**Product**
A basic rack power distribution unit (PDU): a strip that shares one single-phase 16 A feed among twelve rack devices. No metering, no remote switching.

**Who needs it**
Installers who fit out server rooms and want plain, dependable outlets in one rack unit.

**Must fit**
- 19-inch rack, IEC 60297: one unit (44.45 mm), holes 465.1 mm apart, 450 mm clear between posts
- Inlet IEC 60320 C20; twelve outlets IEC 60320 C13, 10 A each
- Our cord tray: two M3 threads at each end of the outlet face, 426 mm apart along it and 20.5 mm apart upright
- The rack's bonding lead: M5 ring lug, reachable from outside

**Use**
- 200 to 240 V, 16 A continuous, indoors, 0 to 35 °C, no forced air
- The installer chooses whether outlets face the devices or the aisle, with the same parts
- One person fits or removes it from the aisle with a screwdriver

**Targets**
- Depth over everything except cords: 65 mm at most
- Mass: 1.1 kg at most
- A plug stays in against 10 N and comes out with less than 40 N
- Outlets take 40 N, push or pull; the inlet takes 50 N
- The case takes a hand leaning on the middle of its length with 100 N
- A lasting 24 A overload cuts the supply within an hour; staff restore it with a finger, without spares
- Earth path from any exposed metal: 0.1 ohm at most
- Live parts to case: 1,500 V on every unit

**Business**
- 20,000 a year
- Factory cost: 25 euros at most
- Processes and suppliers are open

The designer's answer:

**What the rack and the cords ask**

The height is one rack unit, 44.45 mm, and the width is what passes between posts 450 mm apart. Two loads size the structure:
- A 100 N hand at mid-length bends the case by 100 × 465 / 4 = 11.6 N·m. It also twists the rack ears, because the load can stand a whole case depth away from them.
- A 40 N pull on an end outlet falls almost entirely on the fixings nearest to it.

**Fitting twelve outlets, an inlet and a breaker on one face**

1. **The outlets stand upright.** Each needs a groove 23 × 31.6 mm for the plug's shroud. Lying down, twelve would take 12 × (31.6 + 1.8) = 401 mm of a 444.5 mm face. The 44 mm left cannot hold a 38 mm inlet flange and a 16 mm breaker nut. Upright, at 24.8 mm pitch, they take 298 mm.

2. **The inlet shares the face.** In an end wall it would meet a rack post, with only 0.35 mm left beside the bracket screws.

3. **Two moulded banks of six, not twelve bought sockets.** Separate sockets bring 36 terminals to wire by hand. A bank lets three straight rails feed all the outlets, and the cost target decides for it. One mould makes both banks. A 20.8 mm bridge of sheet between their cut-outs ties the face together.

4. **Leads are soldered to short tabs.** Push-on sleeves behind the inlet need about 20 mm, and the lead's turn another 10. With the brackets and the earth screw, the unit would then be 66 to 69 mm deep, depending on which way the ears lie. Soldered tabs end 31 mm behind the face, so the case is 38 mm deep and leaves 6 mm behind them. A 0.4 mm polycarbonate film lines the cover there.

**A thin case that still carries a hand**

5. **Two folded steel pieces.** An aluminium extrusion would need its openings machined one by one; a progressive die pierces them in steel. The front channel carries the outlets, inlet and breaker. The rear cover slides its stepped lips under the channel's flanges, where six M3 countersunk screws hold it flush.

6. **DC01, 1 mm.** The case uses about 0.073 m² of sheet, so 1.5 mm would add 0.29 kg to a 0.9 kg product and break the mass limit. The cover alone, without its lips, has a section modulus of about 1,160 mm³, so the hand gives 11,600 / 1,160 = 10 MPa.

7. **Brackets of 1.2 mm.** The width is 444.5 + 2 × (1.2 bracket + 1.2 screw head) = 449.3 mm. That is why the M4 heads are low. Four threads on a 23 mm square in each end let a bracket turn half round, so its ear lies behind the back or before the face. Two screws hold each bracket, one in the channel and one in the cover.

**Getting 16 A to 36 contacts**

8. **Rails of copper, 6.3 × 0.8 mm.** The density is 16 / 5.04 = 3.2 A/mm². It rises to 5 beside the 2.3 mm lead eye, which solder fills. A rail loses at most 0.3 W. The live rails sit 8 mm further left than the earth rail, so that all three joints can be reached.

9. **Contacts of phosphor bronze, 0.65 mm.** Two leaves grip the pin. At the other end a two-tined fork grips the rail, so the rail holds itself for soldering. The leaves stand 1.4 mm apart, so a 2 mm pin opens each by 0.3 mm. I estimate 10 N a leaf: 3 pins × 2 leaves × 10 N × 0.3 friction = 18 N to pull a plug.

10. **A retainer closes each bank.** Six hooks hold it. It takes the push on the contacts, seats the rails in notched ribs, and puts barriers between the live joints and the earth rail.

11. **A thermal breaker, not a fuse.** A fuse needs a spare. A bought 16 A push-to-reset unit sits in a D-shaped hole, which stops it turning. It breaks the line only.

**Earthing through paint**

12. **One welded stud gathers the earth leads.** The inlet's earth lug has its own nut there, so work on the others cannot loosen it. A slack lead bonds a second stud on the cover. Bracket screws have serrated heads that cut the paint. Outside, a stainless post welded behind the face takes the M5 bonding screw.

**Mouldings that clip in without rattle**

13. **Snap latches, no screws.** Each bank has eight latches and the inlet two. Their catches slope 18 degrees, so they wedge against the sheet over the usual range of paint thickness. A bank's arm is 1.2 mm thick and bends 0.8 mm over 11.2 mm: 1.5 × 1.2 × 0.8 / 11.2² = 1.1% strain, to be checked against the data of the chosen flame-retardant PA6-GF30.

**How each piece is made**

- Channel and bracket: progressive die, then powder coat, with threads and earth points masked.
- Cover: progressive die for holes, lips and end walls. The long walls follow on a press brake, because the lips would lock on a form block.
- Banks: injection moulded with two slides for latches and windows. Retainers: a straight-pull mould.
- Inlet: moulded round three nickel-plated brass blades. Each blade's end is then riveted over a brass solder tab.
- Contacts and tabs: progressive die, then tinned. At 720,000 contacts a year the die is easily justified.
- Rails: pierced and cropped from slit copper coil, then tinned, at constant width.
- Earth post: cold headed, drilled and tapped.
- Liner: cut on a steel-rule die.
- Bought: breaker, clinch nuts, screws, weld studs, lugs, washers, nuts and wire.

**Order of assembly**

1. Weld the post and studs, press in the clinch nuts, and coat.
2. Build the earth stack on the channel's stud.
3. Drop eighteen contacts into each bank and snap on its retainer.
4. Snap the banks and the inlet, with its tabs riveted on, in from the front.
5. Fit the breaker from behind and tighten its nut.
6. Press the rails into the forks and solder them; then solder the leads.
7. Line the cover, fasten its earth lug, close the case and drive six screws.
8. Fit the earth screw and the brackets.
9. Test earth, insulation and every outlet.

**Check against the brief**

- Rack fit: met at nominal sizes only, to be confirmed on the first painted parts. The case is 44 mm high, the ear holes are 465.1 mm apart, and the width between posts is 449.3 mm. Paint takes about half of the 0.7 mm left, so the end walls need close control, and the tolerances of folds and brackets must be added up before release.
- Depth: met, 53 mm with ears at the rear and 56 mm with ears in front, against 65 mm.
- Mass: met, 0.9 kg against 1.1 kg.
- Outlets either way, fitting from the aisle, cord tray, bonding lead: met, with brackets that turn, tray threads 426 and 20.5 mm apart and an M5 post on the face. With the outlets toward the devices, the reset button, the cords and the earth screw face inward too: the leads need slack, and a reset needs access from the other side. Whether staff have it is still to be asked of the buyer.
- Outlets and inlet: twelve C13 and one C20, met in number; their fit is to be tested with IEC 60320 gauges. Temperature at 16 A and 35 °C, with 10 A from one outlet: to be tested. I estimate 4 W lost; over 0.076 m² at 10 W/m²K that is about 5 K at the case.
- Plug force: to be tested. The estimate is 18 N, but oily pins may bring it down to the 10 N limit; the leaves must then stand closer, without passing 40 N.
- Outlet and inlet loads: to be tested. The sloped catches give up some hold for a tight fit and rely partly on friction; if they slip, their slope must be reduced.
- Hand load: to be tested. Overall bending gives 10 MPa in the cover and about 100 MPa at the bracket's bend, against at least 140 MPa yield, but the 1 mm top wall may dent under the hand and would then need a stiffening bead.
- Overload and reset: to be tested with the chosen breaker. It must also carry 16 A in a case at about 40 °C, so its derating has to be worked out first. One trip drops all twelve outlets.
- Earth resistance and 1,500 V: to be tested on every unit.
- Cost: not costed, so the 25 euros stay open until every piece is priced, before release. The common bank mould, shared rails, snap mounts and folded steel serve it.
- Other trade-offs: nothing is sealed and nothing inside is serviceable. Solder joints near the inlet's nylon need a short, controlled heating time.

design.py (build123d, millimetres) builds the pieces and their assembly, and ends with product, the parts list, where each made piece names the folder of its shop programs. Its other words: bodies: what moves as one, the first standing still; joins: how the copies of a body hold; joints: a tree, each at 0 in the pose drawn; stops: copies that meet at the end of a range; cables: drawn only; order: each copy with the way it comes from, and how far; show: about six seconds of the product at work; stands: false if it is held, hung or bolted down; mounted: what a wall, door or bench holds; set: formed after fitting; part_of: the larger machine; yearly: how many are made in a year; spec: the ratings, loads, sizes and flows of such a product; tools: tool points with their payload.

FILE: design.py
"""1U basic rack PDU: twelve C13 outlets, a C20 inlet and a 16 A breaker in a folded steel case."""
from math import cos, radians, sin, tan

from build123d import *

# Pieces are drawn as seen from the front: x to the right, y up, z out of the face; depths run along -z.

M3, M4, M5 = 3, 4, 5
CLINCH = {M3: (4.2, 6.3, 1.5), M4: (5.4, 7.9, 2)}  # self-clinching nuts: shank, body and its height
CLINCH_SHANK_L = 0.9

# Case
LENGTH, HEIGHT, DEPTH = 444.5, 44, 38
SHEET, BEND_R = 1, 0.8
CORNER = SHEET + BEND_R
FLANGE = 16.5  # depth of the front channel
SEAM = 0.4
JOGGLE, JOGGLE_ANGLE = SHEET + 0.2, 30  # the cover's lips step under the channel
LIP_DEPTH, LIP_LENGTH = 6, LENGTH - 10
LIP_LEAD, LIP_TURN = 2.5, 20  # the lips' edges turn in, to find the channel
RELIEF_W, RELIEF_L = 1.2, 3.5  # slots at the ends of the joggle
CASE_SCREWS, CASE_SCREW_DEPTH = (-185, 0, 185), 11  # the same underneath
SINK_D, SINK_HOLE, CASE_SCREW_L = 5, 3.8, 4
TRAY_HOLES = [(x, y) for x in (-213, 213) for y in (6, -14.5)]  # M3, for a cord tray
END_PITCH = 23  # four M4 on a square in each end
END_Y = (-END_PITCH / 2, END_PITCH / 2)
END_FRONT, END_REAR = (DEPTH - END_PITCH) / 2, (DEPTH + END_PITCH) / 2
LINER_L, LINER_H, LINER_T, LINER_R = 400, 35, 0.4, 3

# Brackets, fitted with their ears to the rear: 19-inch rack, 1U (IEC 60297)
RACK_W, RACK_H, RACK_HOLES, RACK_RISE = 482.6, 43.6, 465.1, 31.75
BRACKET_T, BRACKET_R, BRACKET_HOLE = 1.2, 1, 4.5
LEG_FRONT, LEG_BACK = 7, 42  # a leg's reach before and behind the face
BRACKET_SCREW = (M4, 5, 8, 1.2)  # thread, length and head; low instead of domed, to pass posts 450 apart
SERRATIONS, SERRATION = 12, (1.6, 0.8, 0.2)  # under the heads: they cut the paint and earth the brackets
EAR, EAR_X = (RACK_W - LENGTH) / 2, (RACK_HOLES - LENGTH) / 2
EAR_HOLE, EAR_SLOT, EAR_R = 7, 9.5, 2

# Outlet banks: IEC 60320 C13, sheet F
DRAFT = 0.5
BANKS_X = (-128.5, 42.5)
WAYS, PITCH = 6, 24.8
OUTLETS = [(i - (WAYS - 1) / 2) * PITCH for i in range(WAYS)]
BEZEL_L, BEZEL_H, BEZEL_T, BEZEL_R, BEZEL_EDGE = 152, 36, 3, 0.8, 0.3
CORE = (15.8, 23, 5, 3)  # width, height, chamfer and corner radius
GROOVE = (23, 31.6, 6, 4.5)  # a sheet E shroud of 22.5 x 30.5 goes home, past the end latches, which lie in its walls
CORE_L = 18
POLES = {"line": (2, 7), "earth": (-2, 0), "neutral": (2, -7)}
PINS = [(x + u, v) for x in OUTLETS for u, v in POLES.values()]
SLOT_W, SLOT_H = 5, 2.4  # for pins of 4 x 2
WALL, SKIN, ROOT_R = 1.5, 1.2, 0.4
BANK_L, BANK_H = (WAYS - 1) * PITCH + GROOVE[0] + 2 * SKIN, GROOVE[1] + 2 * SKIN
BANK_BACK = CORE_L + WALL - BEZEL_T
PLAY = 0.4  # of a moulding in its cut-out
BANK_CUT_L, BANK_CUT_H, BANK_CUT_R = BANK_L + 2 * PLAY, BANK_H + PLAY, 0.5
CRUSH_R, CRUSH_L, CRUSH_PITCH = 0.7, 8, 12  # ribs that wedge a bank between the ends of its cut-out
CAVITY_W, CAVITY_H, CAVITY_R = 5.2, 5.2, 0.5  # room for a contact's leaves
FIT = 0.3  # of a contact in its groove and window, and of a rail in its seats
LEDGE_W, LEDGE_T, FLOAT = 2.4, 1, 0.1  # the contacts' stop, and their end play
CORE_POCKET = [(-6.4, 4.3), (-2.1, 4.3), (-2.1, 9.7), (-2.6, 9.7), (-6.4, 5.9)]
EARTH_POCKETS = [(5.2, 2.6, 6), (-5.4, 2, 3)]  # x, width, height
WEBS = [x + PITCH / 2 for x in OUTLETS[:-1]]
WEB_POCKET = [(-1.2, GROOVE[1] / 2), (0.6, 10.8), (5.6, GROOVE[1] / 2)]
END_POCKET = [(1.4, GROOVE[1] / 2), (1.4, 11.6), WEB_POCKET[2]]
LATCHES = [OUTLETS[0] - 1.5, *[x + 2 for x in WEBS[1::2]], OUTLETS[-1] + 3]  # above and below
LATCH_W, SLIT, LATCH_L, BARB, RAMP = 4, 1.1, 12, 1, 4
CATCH_ANGLE = 18  # the painted panel holds each latch 0.2 back on this slope, so that it clamps
CATCH = SHEET + BARB * tan(radians(CATCH_ANGLE))  # depth of a barb's tip
HOOKS = [x + 1.5 for x in WEBS[::2]]
HOOK_W, HOOK_L, HOOK_T, HOOK_BARB, HOOK_RAMP = 3, 12, 1.2, 0.8, 2.5
RETAINER_L, RETAINER_H, FUNNEL = BANK_L - 2, GROOVE[1] - 0.4, 0.6
RIB_L, RIB_T, RIB_H = RETAINER_L - 2, 1.1, 4
FIN_L, FIN_H = 5, 9  # barriers between the live leads' joints and the earth rail

# Contacts and rails
STRIP, STRIP_R, LEAF_R = 0.65, 1.3, 0.7  # spring-temper phosphor bronze
BOX_H, BOX_L, SPINE_X = 2 * (STRIP + STRIP_R), 4.8, 2.5  # a U about SPINE_X; 3 stays clear between poles
LEAF_W, LEAF_ROOT, LEAF_L, LEAF_GAP = 4.4, 6, 6.7, 1.3  # a 2 mm pin spreads each leaf by 0.3, against 10 N
FLARE_L, FLARE_ANGLE = 1.3, 30  # the lips end 5.5 behind the outlet's face
TINE_ROOT, TINE_L, GRIP_L = WALL, 4, 3.5  # the fork that grips the rail
TINE_FREE = 2.5  # degrees by which each tine is bent further than it sits, to press with 6 N
RAIL_W, RAIL_T, EYE = 6.3, 0.8, 2.3
RAIL_FROM, RAIL_TO = BANKS_X[0] + OUTLETS[0] - 5.5, BANKS_X[1] + OUTLETS[-1] + 19
RAIL_EYE = RAIL_TO - 3
STAGGER = {"line": -8, "earth": 0, "neutral": -8}  # the live rails end short of the earth rail's eye
RAIL_SEAT = WALL + 2.7
RAIL_DEPTH = BANK_BACK + RAIL_SEAT + RAIL_W / 2

# Inlet: IEC 60320 C20
INLET_X, INLET_W, INLET_H = 186, 38, 29
INLET_CUT_W, INLET_CUT_H, INLET_CUT_R = 32.1, 24.1, 3
RECESS_W, RECESS_H, RECESS_R, RECESS_L = 29, 21, 2.5, 20
INLET_FLOOR = 3
INLET_BACK = RECESS_L + INLET_FLOOR - BEZEL_T
WING_W, WING_T, WING_GAP, WING_ROOT = 10, 1.1, 1, 3  # the sprung side latches
WING_SPAN = INLET_CUT_W - PLAY + 2 * (WING_GAP + WING_T)
BLADE_W, BLADE_T, BLADE_TIP = 6, 2, 1
BLADE_LAND, BLADE_BEVEL = 0.8, 20
POWER_BLADE, EARTH_BLADE = 14, 17  # lengths above the floor: earth makes first
BLADE_NOTCH, NOTCH_Z = 0.8, 2
RIVET_W, RIVET_PLAY, RIVET_HEAD = 3, 0.1, (4, 3, 0.6)  # a blade's end is riveted over its tab
BLADES = {"line": (-6.5, -4), "neutral": (6.5, -4), "earth": (0, 4)}
TAB_W, TAB_T, TAB_R = 6.3, 0.8, 0.8  # solder tabs of 6.3 x 0.8, IEC 61210
INLET_TAB_L, INLET_TAB_EYE, TAB_TOE, TAB_HEEL = 11, 8, 2.4, 4  # toe and heel from the blade's middle

# Breaker
BREAKER_X = 140
BREAKER_W, BREAKER_H, BREAKER_L = 24, 14, 22
NECK_D, NECK_FLAT = 12, 5.2  # M12 x 1 with a flat
NUT_D, NUT_H = 16, 5
BUTTON_D, BUTTON_OUT = 8.4, 1.5
TRIP = 4  # the button's travel
TAB_X, TAB_L, TAB_EYE = 7, 8, 5

# Earthing
POST_X, POST_D, POST_H = 160.5, 9, 6
POST_HOLE, POST_HEAD, POST_HEAD_T = POST_D + 0.4, 12.5, 1.5
RING_D, RING_W, RING_LAND, RING_H = 11.3, 1, 0.3, 0.4  # the weld's projection, drawn before it melts down
WASHER_D, WASHER_BORE, WASHER_T = 9.2, 5.1, 1.2
EARTH_SCREW = (M5, 8, 9.5, 3.7)  # thread, length, head's diameter and height
STUD_FOOT_D, STUD_FOOT_T = 9, 1  # wider than the toothed washer that bites it
EARTH_STUD, EARTH_STUD_L, COVER_STUD, COVER_STUD_L = (157.5, 11), 16, (206, -6), 10
LUG_TURN = 16  # leads pass above the inlet
PALM_D, PALM_HOLE, LUG_T, LUG_REACH, LUG_TUBE, LUG_BORE = 8, 4.3, 1.6, 14, 4.2, 2.6
TOOTHED_T, M4_NUT_AF, M4_NUT_H = 0.5, 7, 3.2
SEAT, STACK = STUD_FOOT_T + TOOTHED_T, LUG_T + TOOTHED_T + M4_NUT_H

UP = (Align.CENTER, Align.CENTER, Align.MIN)
DOWN = (Align.CENTER, Align.CENTER, Align.MAX)


def bent(points, thickness, radius):
    """Section of bent sheet, from its middle line and inside radius."""
    with BuildSketch() as section:
        with BuildLine():
            FilletPolyline(*points, radius=radius + thickness / 2)
        trace(line_width=thickness)
    return section.sketch


def trough(width, web, edge):
    """U-section of an outside width, with the middle of its web and its edges at two levels."""
    u = (width - SHEET) / 2
    return bent([(-u, edge), (-u, web), (u, web), (u, edge)], SHEET, BEND_R)


def tray_seats():
    """The M3 holes of the face, on its inside."""
    return [Plane((x, y, -SHEET), z_dir=(0, 0, -1)) for x, y in TRAY_HOLES]


def end_walls(depth):
    """The M4 holes at one depth, on the inside of both ends."""
    return [Plane((s * (LENGTH / 2 - SHEET), y, -depth), z_dir=(-s, 0, 0)) for s in (-1, 1) for y in END_Y]


def long_walls(level):
    """The case screws above and below, looking outward."""
    return [Plane((x, s * level, -CASE_SCREW_DEPTH), z_dir=(0, s, 0)) for s in (-1, 1) for x in CASE_SCREWS]


def lip_seats():
    """The case screws' holes, on the inside of the cover's lips."""
    return [place.reverse() for place in long_walls(HEIGHT / 2 - JOGGLE - SHEET)]


def closed_corners():
    """The four walls in plan: the long ones run past the ends."""
    with BuildSketch() as walls:
        with GridLocations(0, HEIGHT - SHEET, 1, 2):
            Rectangle(LENGTH, SHEET)
        with GridLocations(LENGTH - SHEET, 0, 2, 1):
            Rectangle(SHEET, HEIGHT - 2 * (SHEET + SEAM))
    return walls.sketch


def make_channel():
    with BuildPart() as channel:
        with BuildSketch(Plane.YZ):
            add(trough(HEIGHT, -SHEET / 2, -FLANGE))
        extrude(amount=LENGTH / 2 - CORNER, both=True)
        with BuildSketch(Plane.XZ):
            add(trough(LENGTH, -SHEET / 2, -FLANGE))
        extrude(amount=HEIGHT / 2 - CORNER, both=True)
        with BuildSketch(Plane.XY.offset(-CORNER)):
            add(closed_corners())
        extrude(amount=CORNER - FLANGE)
        with BuildSketch():
            with Locations((BREAKER_X, 0)):  # a D-hole keeps the breaker from turning
                Circle((NECK_D + PLAY) / 2)
                with Locations((0, -NECK_FLAT - PLAY / 2)):
                    Rectangle(NECK_D, NECK_D, align=(Align.CENTER, Align.MAX), mode=Mode.SUBTRACT)
            with Locations(*[(x, 0) for x in BANKS_X]):
                RectangleRounded(BANK_CUT_L, BANK_CUT_H, BANK_CUT_R)
            with Locations((INLET_X, 0)):
                RectangleRounded(INLET_CUT_W, INLET_CUT_H, INLET_CUT_R)
                Rectangle(WING_SPAN + PLAY, WING_W + 2 * PLAY)
            with Locations((POST_X, 0)):
                Circle(POST_HOLE / 2)
        extrude(amount=-SHEET, mode=Mode.SUBTRACT)
        for d, places in ((M3, tray_seats()), (M4, end_walls(END_FRONT))):
            with Locations(*places):
                Hole(CLINCH[d][0] / 2, depth=SHEET)
        with Locations(*long_walls(HEIGHT / 2)):
            CounterSinkHole(SINK_HOLE / 2, SINK_D / 2, depth=SHEET, counter_sink_angle=90)
    return channel.part


def cover_wall():
    """Middle line of the cover's upper side: back, wall, joggle, lip and lead-in."""
    wall, edge = (HEIGHT - SHEET) / 2, FLANGE + SEAM
    lip = wall - JOGGLE
    return [(wall, SHEET / 2 - DEPTH), (wall, -edge - JOGGLE / tan(radians(JOGGLE_ANGLE))), (lip, -edge),
            (lip, -LIP_DEPTH), (lip - LIP_LEAD * tan(radians(LIP_TURN)), LIP_LEAD - LIP_DEPTH)]


def make_cover():
    edge = FLANGE + SEAM
    with BuildPart() as cover:
        with BuildSketch(Plane.YZ):
            add(trough(HEIGHT, SHEET / 2 - DEPTH, -edge))
        extrude(amount=LENGTH / 2 - CORNER, both=True)
        with BuildSketch(Plane.XZ):
            add(trough(LENGTH, SHEET / 2 - DEPTH, -edge))
        extrude(amount=HEIGHT / 2 - CORNER, both=True)
        with BuildSketch(Plane.XY.offset(-edge)):
            add(closed_corners())
        extrude(amount=edge + CORNER - DEPTH)
        with Locations((0, 0, -edge)):
            Box(LIP_LENGTH + 2 * RELIEF_W, HEIGHT, RELIEF_L, align=DOWN, mode=Mode.SUBTRACT)
        with BuildSketch(Plane.YZ):
            add(bent([(-y, z) for y, z in reversed(cover_wall())] + cover_wall(), SHEET, BEND_R))
        extrude(amount=LIP_LENGTH / 2, both=True)
        for d, places in ((M3, lip_seats()), (M4, end_walls(END_REAR))):
            with Locations(*places):
                Hole(CLINCH[d][0] / 2, depth=SHEET)
    return cover.part


def make_liner():
    with BuildPart() as liner:
        with BuildSketch():
            RectangleRounded(LINER_L, LINER_H, LINER_R)
        extrude(amount=LINER_T)
    return liner.part


def make_bracket():
    """x = 0 lies on the case's end, z = 0 in its face."""
    middle = BRACKET_T / 2
    with BuildPart() as bracket:
        with BuildSketch(Plane.XZ):
            add(bent([(middle, LEG_FRONT), (middle, middle - LEG_BACK), (EAR, middle - LEG_BACK)], BRACKET_T, BRACKET_R))
        extrude(amount=RACK_H / 2, both=True)
        fillet(bracket.edges().filter_by(Axis.Z).group_by(Axis.X)[-1]
               + bracket.edges().filter_by(Axis.X).group_by(Axis.Z)[-1], EAR_R)
        with BuildSketch(Plane.XY.offset(-LEG_BACK)):
            with Locations((EAR_X, 0)):
                Circle(EAR_HOLE / 2)
                with GridLocations(0, RACK_RISE, 1, 2):
                    SlotOverall(EAR_SLOT, EAR_HOLE)
        extrude(amount=BRACKET_T, mode=Mode.SUBTRACT)
        with BuildSketch(Plane.YZ):
            with Locations((0, -DEPTH / 2)), GridLocations(END_PITCH, END_PITCH, 2, 2):
                Circle(BRACKET_HOLE / 2)
        extrude(amount=BRACKET_T, mode=Mode.SUBTRACT)
    return bracket.part


def keyed(width, height, cut, radius):
    """C13 outline: chamfered on the earth side, rounded on the other."""
    with BuildSketch() as outline:
        Rectangle(width, height)
        chamfer(outline.vertices().group_by(Axis.X)[0], cut)
        fillet(outline.vertices().group_by(Axis.X)[-1], radius)
    return outline.sketch


def groove():
    """The room for a C14 plug's shroud, round the core."""
    with BuildPart() as room:
        with BuildSketch(Plane.XY.offset(BEZEL_T)):
            add(keyed(*GROOVE))
        extrude(amount=-CORE_L, taper=DRAFT)
        with BuildSketch(Plane.XY.offset(BEZEL_T - CORE_L)):
            add(keyed(*CORE))
        extrude(amount=CORE_L, taper=DRAFT, mode=Mode.SUBTRACT)
        fillet(room.faces().sort_by(Axis.Z)[0].outer_wire().edges(), ROOT_R)
    return room.part


def outlet_cavities():
    """Three contact cavities, and pockets that keep the core's walls even"""
    seat = (BOX_H + FIT) / 2
    with BuildPart() as room:
        with BuildSketch(Plane.XY.offset(-BANK_BACK)):
            Polygon(*CORE_POCKET, align=None)
            mirror(about=Plane.XZ)
            for x, width, height in EARTH_POCKETS:
                with Locations((x, 0)):
                    Rectangle(width, height)
            with Locations(*POLES.values()):
                RectangleRounded(CAVITY_W, CAVITY_H, CAVITY_R)
        extrude(amount=CORE_L, taper=DRAFT)
        with Locations(*[(x + SPINE_X, y, -BANK_BACK) for x, y in POLES.values()]):  # grooves that centre each contact's U
            Cone(seat, seat - CORE_L * tan(radians(DRAFT)), CORE_L, align=UP)
        with BuildSketch(Plane.XY.offset(BOX_L + FLOAT - BANK_BACK)):  # ribs that stop each contact by its spine
            with Locations(*[(x + SPINE_X + BOX_H / 2, y) for x, y in POLES.values()]):
                Rectangle(LEDGE_W, LEDGE_T)
        extrude(amount=CORE_L, taper=-DRAFT, mode=Mode.SUBTRACT)
    return room.part


def web_pockets():
    """Pockets behind the chamfers, in which latches and hooks bend"""
    with BuildPart() as room:
        with BuildSketch(Plane.XY.offset(-BANK_BACK)):
            with Locations(*[(x, 0) for x in WEBS]):
                Polygon(*WEB_POCKET, align=None)
            with Locations((WEBS[0] - PITCH, 0)):
                Polygon(*END_POCKET, align=None)
            mirror(about=Plane.XZ)
        extrude(amount=CORE_L, taper=DRAFT)
    return room.part


def barb_line(wall):
    """A latch's barb on a wall at that distance: sloped catch, tip and ramp"""
    return [(wall, -SHEET), (wall + BARB, -CATCH), (wall + BARB, -CATCH - 0.5), (wall, -CATCH - RAMP)]


def barbs():
    """Two wedges on a bank's latches, which catch behind the panel"""
    inside = (BANK_H - SKIN) / 2
    with BuildPart() as pair:
        with BuildSketch(Plane.YZ):
            Polygon((inside, -SHEET), *barb_line(BANK_H / 2), (inside, -CATCH - RAMP - 1), align=None)
        extrude(amount=LATCH_W / 2, both=True)
        mirror(about=Plane.XZ)
    return pair.part


def make_bank():
    with BuildPart() as bank:
        with BuildSketch():
            RectangleRounded(BEZEL_L, BEZEL_H, BEZEL_R)
        extrude(amount=BEZEL_T, taper=DRAFT)
        chamfer(bank.edges().group_by(Axis.Z)[-1], BEZEL_EDGE)
        with BuildSketch():
            RectangleRounded(BANK_L, BANK_H, BANK_CUT_R + 0.1)
        extrude(amount=-BANK_BACK, taper=DRAFT)
        with GridLocations(BANK_CUT_L - 2 * CRUSH_R, CRUSH_PITCH, 2, 2):
            Cone(0.1, CRUSH_R, CRUSH_L, align=DOWN)
        with Locations(*[(x, 0) for x in OUTLETS]):
            add(groove(), mode=Mode.SUBTRACT)
            add(outlet_cavities(), mode=Mode.SUBTRACT)
        with Locations(*[(x, y, BEZEL_T) for x, y in PINS]):
            Box(SLOT_W, SLOT_H, WALL, align=DOWN, mode=Mode.SUBTRACT)
        add(web_pockets(), mode=Mode.SUBTRACT)
        for side in (-1, 1):  # slits round the latches, windows for the retainer's hooks
            with BuildSketch(Plane.XZ.offset(side * (GROOVE[1] / 2 - 0.2))):
                with Locations(*[(x, 0) for x in LATCHES]):
                    Rectangle(LATCH_W + 2 * SLIT, SHEET + LATCH_L, align=(Align.CENTER, Align.MAX))
                with Locations(*[(x, -SHEET) for x in LATCHES]):
                    Rectangle(LATCH_W, LATCH_L, align=(Align.CENTER, Align.MAX), mode=Mode.SUBTRACT)
                with Locations(*[(x, HOOK_L - FLOAT - BANK_BACK) for x in HOOKS]):
                    Rectangle(HOOK_W + SLIT, HOOK_RAMP + 1, align=(Align.CENTER, Align.MIN))
            extrude(amount=side * 2 * SKIN, mode=Mode.SUBTRACT)
        with Locations(*[(x, 0) for x in LATCHES]):
            add(barbs())
    return bank.part


def hook_width():
    """The drafted sides of a pair of hooks"""
    with BuildPart() as width:
        with BuildSketch(Plane.XZ), Locations((0, -WALL)):
            Trapezoid(HOOK_W, WALL + HOOK_L + HOOK_RAMP, 90 - DRAFT, align=(Align.CENTER, Align.MIN))
        extrude(amount=BEZEL_H / 2, both=True)
    return width.part


def hooks():
    edge, tip = RETAINER_H / 2, HOOK_L + HOOK_RAMP
    with BuildPart() as pair:
        with BuildSketch(Plane.YZ):
            Polygon((edge - HOOK_T - 0.2, 0), (edge - 0.1, 0), (edge, HOOK_L), (edge + HOOK_BARB, HOOK_L),
                    (edge + HOOK_BARB, HOOK_L + 0.4), (edge - 0.2, tip), (edge - HOOK_T, tip), align=None)
            mirror(about=Plane.YZ)
        extrude(amount=HOOK_W, both=True)
        add(hook_width(), mode=Mode.INTERSECT)
    return pair.part


def make_retainer():
    rows = POLES["line"][1]
    with BuildPart() as retainer:
        with BuildSketch():
            RectangleRounded(RETAINER_L, RETAINER_H, BEZEL_R)
            with Locations(*PINS):
                Rectangle(LEAF_W + FIT, BOX_H + FIT, mode=Mode.SUBTRACT)
        extrude(amount=-WALL)
        front = retainer.faces().sort_by(Axis.Z)[-1]
        chamfer([edge for window in front.inner_wires() for edge in window.edges()], FUNNEL)
        with BuildSketch(Plane.XY.offset(-WALL)), GridLocations(0, rows, 1, 4):  # barriers beside the rails
            Rectangle(RIB_L, RIB_T)
        extrude(amount=-RIB_H, taper=DRAFT)
        back = retainer.faces().filter_by(Plane.XY).group_by(Axis.Z)[1][0]
        fillet([edge for rib in back.inner_wires() if rib.length > RIB_L for edge in rib.edges()], ROOT_R)
        with BuildSketch(Plane.XY.offset(-WALL)), Locations(((RIB_L - FIN_L) / 2, 0)), GridLocations(0, rows, 1, 2):
            Rectangle(FIN_L, RIB_T)
        extrude(amount=-FIN_H, taper=DRAFT)
        with BuildSketch(Plane.XY.offset(-WALL)), Locations(*[(x, 0) for x in WEBS]):  # cross ribs, notched as the rails' seats
            Rectangle(RIB_T, 3 * rows)
        extrude(amount=-RIB_H, taper=DRAFT)
        with Locations(*[(0, y, -RAIL_SEAT) for _, y in POLES.values()]):
            Box(RETAINER_L, RAIL_T + FIT, RIB_H, align=DOWN, mode=Mode.SUBTRACT)
        with Locations(*[(x, 0) for x in HOOKS]):
            add(hooks())
    return retainer.part


def leaf_line():
    """Middle line of a contact's upper half: the tine's lip, grip and root, then the leaf's root, throat and lip."""
    wall, grip, throat = (BOX_H - STRIP) / 2, (RAIL_T + STRIP) / 2, (LEAF_GAP + STRIP) / 2
    knee, point = -TINE_ROOT - TINE_L, LEAF_ROOT + LEAF_L
    out, along = FLARE_L * sin(radians(FLARE_ANGLE)), FLARE_L * cos(radians(FLARE_ANGLE))
    return [(grip + out, knee - GRIP_L - along), (grip, knee - GRIP_L), (grip, knee), (wall, -TINE_ROOT),
            (wall, LEAF_ROOT), (throat, point), (throat + out, point + along)]

def make_contact():
    """Two leaves take the pin, which comes down the z axis, and two tines the rail; z = 0 stands on the retainer."""
    with BuildPart() as contact:
        with BuildSketch(Plane.XY.offset(-LEAF_R)):
            SlotCenterToCenter(2 * SPINE_X, BOX_H)
            SlotCenterToCenter(2 * SPINE_X, 2 * STRIP_R, mode=Mode.SUBTRACT)
            split(bisect_by=Plane.YZ)
        extrude(amount=BOX_L + 2 * LEAF_R)
        with BuildSketch(Plane.XZ):  # round corners where leaves and tines leave the U
            with Locations((LEAF_W, BOX_L / 2)), GridLocations(0, BOX_L + LEAF_W, 1, 2):
                RectangleRounded(LEAF_W, LEAF_W, LEAF_R)
        extrude(amount=BOX_H, both=True, mode=Mode.SUBTRACT)
        with BuildSketch(Plane.YZ):
            add(bent(leaf_line(), STRIP, STRIP_R))
            mirror(about=Plane.YZ)
        extrude(amount=LEAF_W / 2, both=True)
    return contact.part


def make_rail():
    with BuildPart() as rail:
        with BuildSketch():
            with Locations((RAIL_FROM, 0)):
                Rectangle(RAIL_TO - RAIL_FROM, RAIL_W, align=(Align.MIN, Align.CENTER))
            with Locations((RAIL_EYE, 0)):
                Circle(EYE / 2, mode=Mode.SUBTRACT)
        extrude(amount=RAIL_T / 2, both=True)
    return rail.part


def blade_blank(length, shank):
    """z = 0 is the back of the inlet; two notches key the blade in its floor, and its shank stands out behind."""
    tip, bevel = INLET_FLOOR + length, (BLADE_T - BLADE_LAND) / 2 / tan(radians(BLADE_BEVEL))
    with BuildPart() as blade:
        with BuildSketch(Plane.XZ) as outline:
            Rectangle(BLADE_W, tip, align=(Align.CENTER, Align.MIN))
            chamfer(outline.vertices().group_by(Axis.Y)[-1], BLADE_TIP)
            Rectangle(RIVET_W, shank, align=(Align.CENTER, Align.MAX))
            with Locations((0, NOTCH_Z)), GridLocations(BLADE_W, 0, 2, 1):
                Circle(BLADE_NOTCH, mode=Mode.SUBTRACT)
        extrude(amount=BLADE_T / 2, both=True)
        with BuildSketch(Plane.YZ):
            Polygon((BLADE_LAND / 2, tip), (BLADE_T / 2, tip - bevel), (BLADE_T / 2, tip), align=None)
            mirror(about=Plane.YZ)
        extrude(amount=BLADE_W, both=True, mode=Mode.SUBTRACT)
    return blade.part


def make_blade(length):
    with BuildPart() as blade:
        add(blade_blank(length, TAB_T))
        with Locations((0, 0, -TAB_T)):
            Box(*RIVET_HEAD, align=DOWN)
    return blade.part


def make_power_blade():
    return make_blade(POWER_BLADE)


def make_earth_blade():
    return make_blade(EARTH_BLADE)


def tab_line():
    """Middle line of an inlet tab: tip of the leg, heel, toe."""
    return [(TAB_HEEL, -INLET_TAB_L), (TAB_HEEL, -TAB_T / 2), (-TAB_TOE, -TAB_T / 2)]


def make_inlet_tab():
    """Its foot lies on the blade's shoulders; the thin leg keeps the solder's heat from the nylon."""
    with BuildPart() as tab:
        with BuildSketch(Plane.YZ):
            add(bent(tab_line(), TAB_T, TAB_R))
        extrude(amount=TAB_W / 2, both=True)
        Box(RIVET_W + RIVET_PLAY, BLADE_T + RIVET_PLAY, TAB_T, align=DOWN, mode=Mode.SUBTRACT)
        with Locations(Plane((0, TAB_HEEL, -INLET_TAB_EYE), z_dir=(0, 1, 0))):
            Hole(EYE / 2)
    return tab.part


def inlet_blades(make):
    return [Pos(x, y, -INLET_BACK) * make(EARTH_BLADE if pole == "earth" else POWER_BLADE) for pole, (x, y) in BLADES.items()]


def recess():
    """The room for a C19 connector."""
    with BuildPart() as room:
        with BuildSketch(Plane.XY.offset(BEZEL_T - RECESS_L)):
            RectangleRounded(RECESS_W, RECESS_H, RECESS_R)
        extrude(amount=RECESS_L, taper=-DRAFT)
        fillet(room.edges().group_by(Axis.Z)[0], ROOT_R)
    return room.part


def wings():
    """The inlet's side latches, rooted beside its floor"""
    outer, root = WING_SPAN / 2, SHEET + LATCH_L
    inner, wall = outer - WING_T, RECESS_W / 2 + SKIN / 2
    with BuildPart() as pair:
        with BuildSketch(Plane.XZ):
            Polygon((inner, -SHEET), *barb_line(outer), (outer, -root - WING_ROOT / 2), (wall, -root - WING_ROOT),
                    (wall, -root), (inner, -root), align=None)
        extrude(amount=WING_W / 2, both=True, taper=DRAFT)
        mirror(about=Plane.YZ)
    return pair.part


def make_inlet():
    with BuildPart() as inlet:
        with BuildSketch():
            RectangleRounded(INLET_W, INLET_H, BEZEL_R)
        extrude(amount=BEZEL_T, taper=DRAFT)
        with BuildSketch():
            RectangleRounded(INLET_CUT_W - PLAY, INLET_CUT_H - PLAY, INLET_CUT_R + PLAY)
        extrude(amount=-INLET_BACK, taper=DRAFT)
        add(recess(), mode=Mode.SUBTRACT)
        chamfer(inlet.edges().group_by(Axis.Z)[-1], BEZEL_EDGE)
        add(wings())
        add(inlet_blades(make_blade), mode=Mode.SUBTRACT)
    return inlet.part


def make_breaker():
    with BuildPart() as breaker:
        Cylinder(NECK_D / 2, SHEET + NUT_H, align=UP)
        with Locations((0, -NECK_FLAT)):
            Box(NECK_D, 2, SHEET + NUT_H, align=(Align.CENTER, Align.MAX, Align.MIN), mode=Mode.SUBTRACT)
        with BuildSketch():
            RectangleRounded(BREAKER_W, BREAKER_H, 1)
        extrude(amount=-BREAKER_L)
        Cylinder(BUTTON_D / 2 + 0.1, SHEET + NUT_H, align=UP, mode=Mode.SUBTRACT)
        with Locations((0, 0, -1)):
            Cylinder(BUTTON_D / 2 + 1.1, TRIP + 1, align=DOWN, mode=Mode.SUBTRACT)
        Cylinder(BUTTON_D / 2 + 0.1, 1, align=DOWN, mode=Mode.SUBTRACT)
        with BuildSketch(Plane.XZ):
            with Locations((0, -BREAKER_L)), GridLocations(2 * TAB_X, 0, 2, 1):
                Rectangle(TAB_W, TAB_L, align=(Align.CENTER, Align.MAX))
                with Locations((0, -TAB_EYE)):
                    Circle(EYE / 2, mode=Mode.SUBTRACT)
        extrude(amount=TAB_T / 2, both=True)
    return breaker.part


def make_button():
    with BuildPart() as button:
        with Locations((0, 0, -TRIP - 2)):
            Cylinder(BUTTON_D / 2 + 1, 1, align=UP)
            Cylinder(BUTTON_D / 2, TRIP + 2 + SHEET + NUT_H + BUTTON_OUT, align=UP)
        fillet(button.edges().sort_by(Axis.Z)[-1], 0.6)
    return button.part


def post_profile():
    """Radius and height round the post: head, ring projection and body."""
    head, body, ring, top = POST_HEAD / 2, POST_D / 2, RING_D / 2, SHEET + POST_H
    return [(0, -RING_H - POST_HEAD_T), (head, -RING_H - POST_HEAD_T), (head, -RING_H),
            (ring + RING_W / 2, -RING_H), (ring + RING_LAND / 2, 0), (ring - RING_LAND / 2, 0), (ring - RING_W / 2, -RING_H),
            (body, -RING_H), (body, top), (0, top)]


def make_post():
    """Its ring is welded behind the face; its stainless top is left unpainted for the site's earth lug."""
    with BuildPart() as post:
        with BuildSketch(Plane.XZ):
            Polygon(*post_profile(), align=None)
        revolve(axis=Axis.Z)
        Hole(M5 / 2)
    return post.part


def make_spring_washer():
    with BuildPart() as washer:
        Cylinder(WASHER_D / 2, WASHER_T, align=UP)
        Hole(WASHER_BORE / 2)
        Box(0.3, WASHER_D, WASHER_T, align=(Align.CENTER, Align.MAX, Align.MIN), mode=Mode.SUBTRACT)
    return washer.part


def make_breaker_nut():
    with BuildPart() as nut:
        Cylinder(NUT_D / 2, NUT_H, align=UP)
        fillet(nut.edges().sort_by(Axis.Z)[-1], 0.8)
        Hole(NECK_D / 2)
    return nut.part


def make_toothed_washer():
    with BuildPart() as washer:
        Cylinder(PALM_D / 2, TOOTHED_T, align=UP)
        Hole(PALM_HOLE / 2)
        with PolarLocations(PALM_D / 2, 8):
            Box(2, 1, TOOTHED_T, align=UP, mode=Mode.SUBTRACT)
    return washer.part


def make_stud(length):
    with BuildPart() as stud:
        Cylinder(STUD_FOOT_D / 2, STUD_FOOT_T, align=UP)
        Cylinder(M4 / 2, length, align=UP)
    return stud.part


def make_clinch_nut(d):
    shank, body, height = CLINCH[d]
    with BuildPart() as nut:
        Cylinder(body / 2, height, align=UP)
        Cylinder(shank / 2, CLINCH_SHANK_L, align=DOWN)
        Hole(d / 2)
    return nut.part


def make_nut():
    with BuildPart() as nut:
        with BuildSketch():
            RegularPolygon(M4_NUT_AF / 2, 6, major_radius=False)
            Circle(M4 / 2, mode=Mode.SUBTRACT)
        extrude(amount=M4_NUT_H)
    return nut.part


def make_lug():
    with BuildPart() as lug:
        with BuildSketch():
            Circle(PALM_D / 2)
            Rectangle(LUG_REACH / 2 + 1, LUG_TUBE - 1, align=(Align.MIN, Align.CENTER))
            Circle(PALM_HOLE / 2, mode=Mode.SUBTRACT)
        extrude(amount=LUG_T)
        with BuildSketch(Plane.YZ.offset(LUG_REACH)):
            with Locations((0, LUG_TUBE / 2)):
                Circle(LUG_TUBE / 2)
                Circle(LUG_BORE / 2, mode=Mode.SUBTRACT)
        extrude(amount=-LUG_REACH / 2)
    return lug.part


def cross_recess(span):
    with BuildPart() as cross:
        Cone(span / 8, span / 2, span / 2, align=DOWN)
        with GridLocations(span * 1.2, span * 1.2, 2, 2):
            Box(span, span, 2 * span, mode=Mode.SUBTRACT)
    return cross.part


def make_pan_screw(d, length, head_d, head_h):
    with BuildPart() as screw:
        Cylinder(head_d / 2, head_h, align=UP)
        fillet(screw.edges().sort_by(Axis.Z)[-1], head_h / 2)
        Cylinder(d / 2, length, align=DOWN)
        with Locations((0, 0, head_h)):
            add(cross_recess(d), mode=Mode.SUBTRACT)
    return screw.part


def make_bracket_screw():
    with BuildPart() as screw:
        add(make_pan_screw(*BRACKET_SCREW))
        with PolarLocations((BRACKET_SCREW[2] - SERRATION[0]) / 2, SERRATIONS):
            Box(*SERRATION, align=UP, mode=Mode.SUBTRACT)
    return screw.part


def make_case_screw():
    with BuildPart() as screw:
        Cone(SINK_HOLE / 2 - 0.2, SINK_D / 2, (SINK_D - SINK_HOLE) / 2 + 0.2, align=DOWN)
        Cylinder(M3 / 2, CASE_SCREW_L, align=DOWN)
        add(cross_recess(2.8), mode=Mode.SUBTRACT)
    return screw.part


FACE = Pos(0, 0, HEIGHT / 2) * Rot(90, 0, 0)  # stands the front view upright on the floor
ENDS = [FACE * Rot(0, 0, turn) * Pos(LENGTH / 2, 0, 0) for turn in (0, 180)]
DIAGONAL = [Pos(BRACKET_T, y, -depth) * Rot(0, 90, 0) for y, depth in zip(END_Y, (END_FRONT, END_REAR))]
STUDS = [FACE * Pos(*EARTH_STUD, -SHEET) * Rot(180, 0, 0), FACE * Pos(*COVER_STUD, SHEET - DEPTH)]
LUGS = [STUDS[0] * Pos(0, 0, SEAT) * Rot(0, 0, -LUG_TURN),  # from the inlet, under a nut of its own
        STUDS[0] * Pos(0, 0, SEAT + STACK) * Rot(0, 0, 180),  # to the rail
        STUDS[0] * Pos(0, 0, SEAT + STACK + LUG_T) * Rot(0, 0, -LUG_TURN),  # to the cover
        STUDS[1] * Pos(0, 0, SEAT) * Rot(0, 0, 90)]
PALMS = [LUGS[i] * Pos(0, 0, LUG_T) for i in (0, 2, 3)]  # the faces that the nuts clamp
INLET = FACE * Pos(INLET_X, 0, 0)
TABS = {pole: INLET * Pos(x, y, -INLET_BACK) * Rot(0, 0, 0 if y > 0 else 180) for pole, (x, y) in BLADES.items()}
BREAKER = FACE * Pos(BREAKER_X, 0, -SHEET)
POST_TOP = FACE * Pos(POST_X, 0, POST_H)

if __name__ == "__main__":
    bank, retainer, contact, rail = make_bank(), make_retainer(), make_contact(), make_rail()
    bracket, power_blade, case_screw = make_bracket(), make_power_blade(), make_case_screw()
    bracket_screw, lug, toothed, nut = make_bracket_screw(), make_lug(), make_toothed_washer(), make_nut()
    m3_nut, m4_nut, tab = make_clinch_nut(M3), make_clinch_nut(M4), make_inlet_tab()
    assembly = Compound(children=[
        FACE * make_channel(),  # Front channel-1
        FACE * make_cover(),  # Rear cover-1
        *[FACE * place.location * m3_nut for place in tray_seats() + lip_seats()],  # Clinch nut M3
        *[FACE * place.location * m4_nut for place in end_walls(END_FRONT) + end_walls(END_REAR)],  # Clinch nut M4
        FACE * Pos(0, 0, SHEET - DEPTH) * make_liner(),  # Liner-1
        *[FACE * place.location * case_screw for place in long_walls(HEIGHT / 2)],  # Case screw
        *[end * bracket for end in ENDS],  # Bracket
        *[end * place * bracket_screw for end in ENDS for place in DIAGONAL],  # Bracket screw
        *[FACE * Pos(x, 0, 0) * bank for x in BANKS_X],  # Outlet bank
        *[FACE * Pos(x, 0, -BANK_BACK) * retainer for x in BANKS_X],  # Retainer
        *[FACE * Pos(x + u, v, -BANK_BACK) * contact for x in BANKS_X for u, v in PINS],  # Socket contact
        *[FACE * Pos(STAGGER[pole], y, -RAIL_DEPTH) * Rot(90, 0, 0) * rail for pole, (_, y) in POLES.items()],  # Bus rail
        INLET * make_inlet(),  # Inlet body-1
        *[INLET * Pos(*BLADES[pole], -INLET_BACK) * power_blade for pole in ("line", "neutral")],  # Power blade
        INLET * Pos(*BLADES["earth"], -INLET_BACK) * make_earth_blade(),  # Earth blade-1
        *[place * tab for place in TABS.values()],  # Inlet tab
        BREAKER * make_breaker(),  # Breaker-1
        BREAKER * make_button(),  # Reset button-1
        BREAKER * Pos(0, 0, SHEET) * make_breaker_nut(),  # Breaker nut-1
        FACE * Pos(POST_X, 0, -SHEET) * make_post(),  # Earth post-1
        POST_TOP * make_spring_washer(),  # Spring washer-1
        POST_TOP * Pos(0, 0, WASHER_T) * make_pan_screw(*EARTH_SCREW),  # Earth screw-1
        STUDS[0] * make_stud(EARTH_STUD_L),  # Earth stud-1
        STUDS[1] * make_stud(COVER_STUD_L),  # Cover stud-1
        *[place * lug for place in LUGS],  # Earth lug
        *[place * toothed for place in PALMS + [stud * Pos(0, 0, STUD_FOOT_T) for stud in STUDS]],  # Toothed washer
        *[place * Pos(0, 0, TOOTHED_T) * nut for place in PALMS],  # Earth nut
    ])

RIGHT, LEFT, BACK, FRONT, TOP, BOTTOM = [1, 0, 0], [-1, 0, 0], [0, 1, 0], [0, -1, 0], [0, 0, 1], [0, 0, -1]


def at(x, y, depth):
    """A point of the front view, in the product's frame."""
    return [x, depth, HEIGHT / 2 + y]


def inlet_eye(pole, side):
    """The eye of an inlet tab, on its outer (1) or inner (-1) side."""
    return list((TABS[pole] * Pos(0, TAB_HEEL + side * TAB_T / 2, -INLET_TAB_EYE)).position)


def rail_eye(pole, side):
    return at(RAIL_EYE + STAGGER[pole], POLES[pole][1] + side * RAIL_T / 2, RAIL_DEPTH)


def tab_eye(side):
    return at(BREAKER_X + side * TAB_X, TAB_T / 2, SHEET + BREAKER_L + TAB_EYE)


def lug_mouth(i):
    """Where a lead leaves a lug, and the way that it goes."""
    return list((LUGS[i] * Pos(LUG_REACH, 0, LUG_TUBE / 2)).position), list(LUGS[i].x_axis.direction)


def lead(colour, *points):
    """2.5 mm2 stranded copper in PVC, hooked and soldered in tinned eyes, and crimped in lugs"""
    return {"d": 3.4, "finish": f"{colour} plastic", "through": [["case", point, way] for point, way in points]}


def copies(name, first, last, step=1):
    return [f"{name}-{i}" for i in range(first, last + 1, step)]


def put(names, way, travel):
    return {"put": names, "from": way, "travel": travel}


def thread(male, d, pitch, start, end):
    return [{"male": male, "d": d, "pitch": pitch, "from": [0, 0, start], "to": [0, 0, end]}]


def weld_stud(length, grams):
    return {"bought": f"earthing weld stud M4 x {length}, wide flange 9 x 1, steel 4.8, copper plated", "material": "mild steel S235",
            "finish": "copper plated steel", "grams": grams, "threads": thread(True, M4, 0.7, 2, length)}


def on_stud(way, *names):
    return [put([name], way, 30) for name in names]


CONTACTS = len(PINS)
LIVE_CONTACTS = copies("Socket contact", 1, 2 * CONTACTS, 3) + copies("Socket contact", 3, 2 * CONTACTS, 3)
CHANNEL_NUTS = copies("Clinch nut M3", 1, 4) + copies("Clinch nut M4", 1, 4)
COVER_NUTS = copies("Clinch nut M3", 5, 10) + copies("Clinch nut M4", 5, 8)
INLET_BLADES = ["Power blade-1", "Power blade-2", "Earth blade-1"]
BREAKER_UNIT = "thermal circuit breaker 16 A 250 V, push to reset, M12 neck"
PAINT, NYLON = "#303133 paint", "#28292b plastic"

product = {
    "name": "1U basic rack PDU, 12 x C13, C20 inlet, 16 A",
    "yearly": 20000,
    "pieces": {
        "Front channel": {"folder": "channel", "material": "steel DC01", "finish": PAINT},
        "Rear cover": {"folder": "cover", "material": "steel DC01", "finish": PAINT},
        "Bracket": {"folder": "bracket", "material": "steel DC01", "finish": PAINT},
        "Liner": {"folder": "liner", "material": "PC V0", "finish": "white plastic"},
        "Outlet bank": {"folder": "bank", "material": "PA6-GF30 V0", "finish": NYLON},
        "Retainer": {"folder": "retainer", "material": "PA6-GF30 V0", "finish": NYLON},
        "Socket contact": {"folder": "contact", "material": "phosphor bronze", "finish": "tin"},
        "Bus rail": {"folder": "rail", "material": "copper", "finish": "tin"},
        "Inlet body": {"folder": "inlet", "material": "PA6-GF30 V0", "finish": NYLON},
        "Power blade": {"folder": "power_blade", "material": "brass C260", "finish": "nickel", "set": True},
        "Earth blade": {"folder": "earth_blade", "material": "brass C260", "finish": "nickel", "set": True},
        "Inlet tab": {"folder": "inlet_tab", "material": "brass C260", "finish": "tin"},
        "Earth post": {"folder": "post", "material": "stainless steel 304", "finish": PAINT,
                       "threads": thread(False, M5, 0.8, -RING_H - POST_HEAD_T, SHEET + POST_H)},
        "Breaker": {"bought": BREAKER_UNIT, "material": "bakelite", "finish": "black plastic", "grams": 16,
                    "threads": thread(True, NECK_D, 1, 0, SHEET + NUT_H)},
        "Reset button": {"bought": BREAKER_UNIT, "material": "PA6 V0", "finish": "#e0402c plastic", "grams": 1},
        "Breaker nut": {"bought": "round panel nut M12x1, 16 x 5, nylon", "material": "PA6", "finish": NYLON,
                        "grams": 0.5, "threads": thread(False, NECK_D, 1, 0, NUT_H)},
        "Case screw": {"bought": "countersunk screw M3x4, undercut head 5, cross recess", "material": "steel C10C",
                       "finish": "blackened steel", "grams": 0.25, "threads": thread(True, M3, 0.5, -0.8, -CASE_SCREW_L)},
        "Bracket screw": {"bought": "low pan-head screw M4x5, serrated head 8 x 1.2, cross recess", "material": "steel C10C",
                          "finish": "nickel", "grams": 0.8, "threads": thread(True, M4, 0.7, 0, -BRACKET_SCREW[1])},
        "Clinch nut M3": {"bought": "CLINCH M3", "finish": PAINT},  # pressed into bare sheet, and coated with it
        "Clinch nut M4": {"bought": "CLINCH M4", "finish": PAINT},
        "Spring washer": {"bought": "spring lock washer M5, DIN 127 B, 5.1 x 9.2 x 1.2", "material": "zinc steel",
                          "finish": "zinc steel", "grams": 0.4},
        "Earth screw": {"bought": "ISO7045 M5x8", "finish": "nickel"},
        "Earth stud": weld_stud(EARTH_STUD_L, 1.7),
        "Cover stud": weld_stud(COVER_STUD_L, 1.2),
        "Earth lug": {"bought": "bare ring terminal 2.5 mm2, M4", "material": "copper, tinned", "finish": "tin", "grams": 1.2},
        "Toothed washer": {"bought": "toothed lock washer M4, DIN 6797 A", "material": "zinc steel",
                           "finish": "zinc steel", "grams": 0.1},
        "Earth nut": {"bought": "ISO4032 M4"},
    },
    "bodies": {"case": ["Front channel-1"], "button": ["Reset button-1"]},
    "joins": [
        ["Earth stud-1", "Front channel-1", "weld"],  # capacitor discharge, under a bench head
        ["Cover stud-1", "Rear cover-1", "weld"],
        ["Earth post-1", "Front channel-1", "weld"],  # projection welded
        *[[nut, "Front channel-1", "press"] for nut in CHANNEL_NUTS],  # the sheet flows into a groove of the shank
        *[[nut, "Rear cover-1", "press"] for nut in COVER_NUTS],
        ["Liner-1", "Rear cover-1", "glue"],  # self-adhesive
        ["Inlet body-1", "Front channel-1", "snap"],
        *[["Inlet body-1", blade, "overmould"] for blade in INLET_BLADES],
        *[[blade, f"Inlet tab-{i}", "stake"] for i, blade in enumerate(INLET_BLADES, 1)],
        *[[f"Outlet bank-{i}", "Front channel-1", "snap"] for i in (1, 2)],
        *[[f"Retainer-{i}", f"Outlet bank-{i}", "snap"] for i in (1, 2)],
        # Each rail is pressed into twelve sprung forks, down to its seats, and then resistance soldered
        *[[f"Bus rail-{i % 3 + 1}", f"Socket contact-{i + 1}", "solder"] for i in range(2 * CONTACTS)],
    ],
    "joints": [{"name": "trip", "type": "slide", "on": "case", "moves": "button", "at": at(BREAKER_X, 0, 0),
                "axis": FRONT, "range": [0, TRIP]}],
    "stops": [{"joint": "trip", "at": end, "between": ["Reset button-1", "Breaker-1"]} for end in (0, TRIP)],
    "cables": [
        lead("brown", (inlet_eye("line", -1), TOP), (at(163, 8, 29), LEFT), (tab_eye(1), BOTTOM)),
        lead("brown", (tab_eye(-1), TOP), (at(122, 16, 28), LEFT), (rail_eye("line", 1), BOTTOM)),
        lead("blue", (inlet_eye("neutral", 1), BOTTOM), (at(182, -16, 27), LEFT), (at(122, -16, 25), LEFT),
             (rail_eye("neutral", -1), TOP)),
        # The earth leads are green and yellow
        lead("green", lug_mouth(0), (at(187, 15, 5), RIGHT), (at(195, 15.5, 16), BACK), (at(190, 15.5, 27), LEFT),
             (inlet_eye("earth", 1), BOTTOM)),
        lead("green", lug_mouth(1), (at(128, 12, 11), LEFT), (at(RAIL_EYE, 10, 18), BACK), (rail_eye("earth", 1), BOTTOM)),
        lead("green", lug_mouth(2), (at(177, 16, 18), BACK), (at(168, 16, 24), LEFT), (at(161, 16, 29), BACK),
             (at(168, 16, 34), RIGHT), (at(196, 16.5, 34), RIGHT), (lug_mouth(3)[0], BOTTOM)),  # slack, to lay the cover aside
    ],

    "order": [
        {"put": ["Front channel-1"]},
        put(["Earth post-1"], BACK, 30),
        put(["Earth stud-1"], BACK, 30),
        put(copies("Clinch nut M3", 1, 4), BACK, 20),
        put(copies("Clinch nut M4", 1, 2), RIGHT, 5),
        put(copies("Clinch nut M4", 3, 4), LEFT, 5),  # powder coating follows, with threads and earth points masked
        *on_stud(BACK, "Toothed washer-4", "Earth lug-1", "Toothed washer-1", "Earth nut-1",
                 "Earth lug-2", "Earth lug-3", "Toothed washer-2", "Earth nut-2"),
        *[step for i in (1, 2) for step in (
            {"group": f"bank {i}", "steps": [
                {"put": [f"Outlet bank-{i}"]},
                put(copies("Socket contact", (i - 1) * CONTACTS + 1, i * CONTACTS), BACK, 25),
                put([f"Retainer-{i}"], BACK, 30)]},
            put([f"@bank {i}"], FRONT, 40))],
        {"group": "inlet", "steps": [{"put": INLET_BLADES},
                                     put(["Inlet body-1"], FRONT, 40),  # it is moulded round them
                                     put(copies("Inlet tab", 1, 3), BACK, 10)]},
        put(["@inlet"], FRONT, 40),
        put(["Breaker-1", "Reset button-1"], BACK, 40),
        put(["Breaker nut-1"], FRONT, 15),
        put(copies("Bus rail", 1, 3), BACK, 20),
        {"group": "back", "steps": [
            {"put": ["Rear cover-1"]},
            put(["Cover stud-1"], FRONT, 30),
            put(copies("Clinch nut M3", 5, 7), TOP, 5),
            put(copies("Clinch nut M3", 8, 10), BOTTOM, 5),
            put(copies("Clinch nut M4", 5, 6), RIGHT, 5),
            put(copies("Clinch nut M4", 7, 8), LEFT, 5),
            put(["Liner-1"], FRONT, 40),
            # The cover lies beside the channel, at the end of its earth lead
            *on_stud(FRONT, "Toothed washer-5", "Earth lug-4", "Toothed washer-3", "Earth nut-3")]},
        put(["@back"], BACK, 40),
        put(copies("Case screw", 1, 3), BOTTOM, 10),
        put(copies("Case screw", 4, 6), TOP, 10),
        put(["Spring washer-1"], FRONT, 15),
        put(["Earth screw-1"], FRONT, 15),
        put(["Bracket-1"], RIGHT, 15),
        put(copies("Bracket screw", 1, 2), RIGHT, 15),
        put(["Bracket-2"], LEFT, 15),
        put(copies("Bracket screw", 3, 4), LEFT, 15),
    ],
    "show": [{"move": {"trip": 0}, "seconds": 1}, {"move": {"trip": TRIP}, "seconds": 0.4},
             {"move": {"trip": TRIP}, "seconds": 2}, {"move": {"trip": 0}, "seconds": 2}],
    "stands": False,  # in use it is bolted into the rack
    "mounted": ["Bracket-1", "Bracket-2"],
    "part_of": "19-inch rack",
    "spec": {
        "size": [RACK_W, None, 44.5], "grams": 900, "volts": 230, "watts": 3680,  # passed on to the outlets
        "mates": [["Outlet bank-1", "C13"], ["Inlet body-1", "C20"], ["Bracket-1", "rack 19 1U"], ["Earth post-1", "M5"]],
        "swap": {"pull": BACK, "grip": "Rear cover-1", "tools": True},
        "amps": {"Bus rail-1": 16, "Bus rail-3": 16, "Power blade-1": 16, "Power blade-2": 16,
                 "Inlet tab-1": 16, "Socket contact-1": 10},
        # The blades are live only under the cord's connector, and the breaker's two tabs are live too
        "live": {name: 230 for name in [*INLET_BLADES[:2], *copies("Inlet tab", 1, 2), "Bus rail-1", "Bus rail-3", *LIVE_CONTACTS]},
        "loads": [{"on": "Outlet bank-1", "newtons": 50, "way": FRONT}, {"on": "Outlet bank-2", "newtons": 50, "way": BACK},
                  {"on": "Inlet body-1", "newtons": 60, "way": FRONT}, {"on": "Retainer-1", "newtons": 25, "way": BACK},
                  {"on": "Front channel-1", "newtons": 150, "way": BOTTOM, "at": at(0, HEIGHT / 2, FLANGE / 2)}],  # a hand leans on it
    },
}
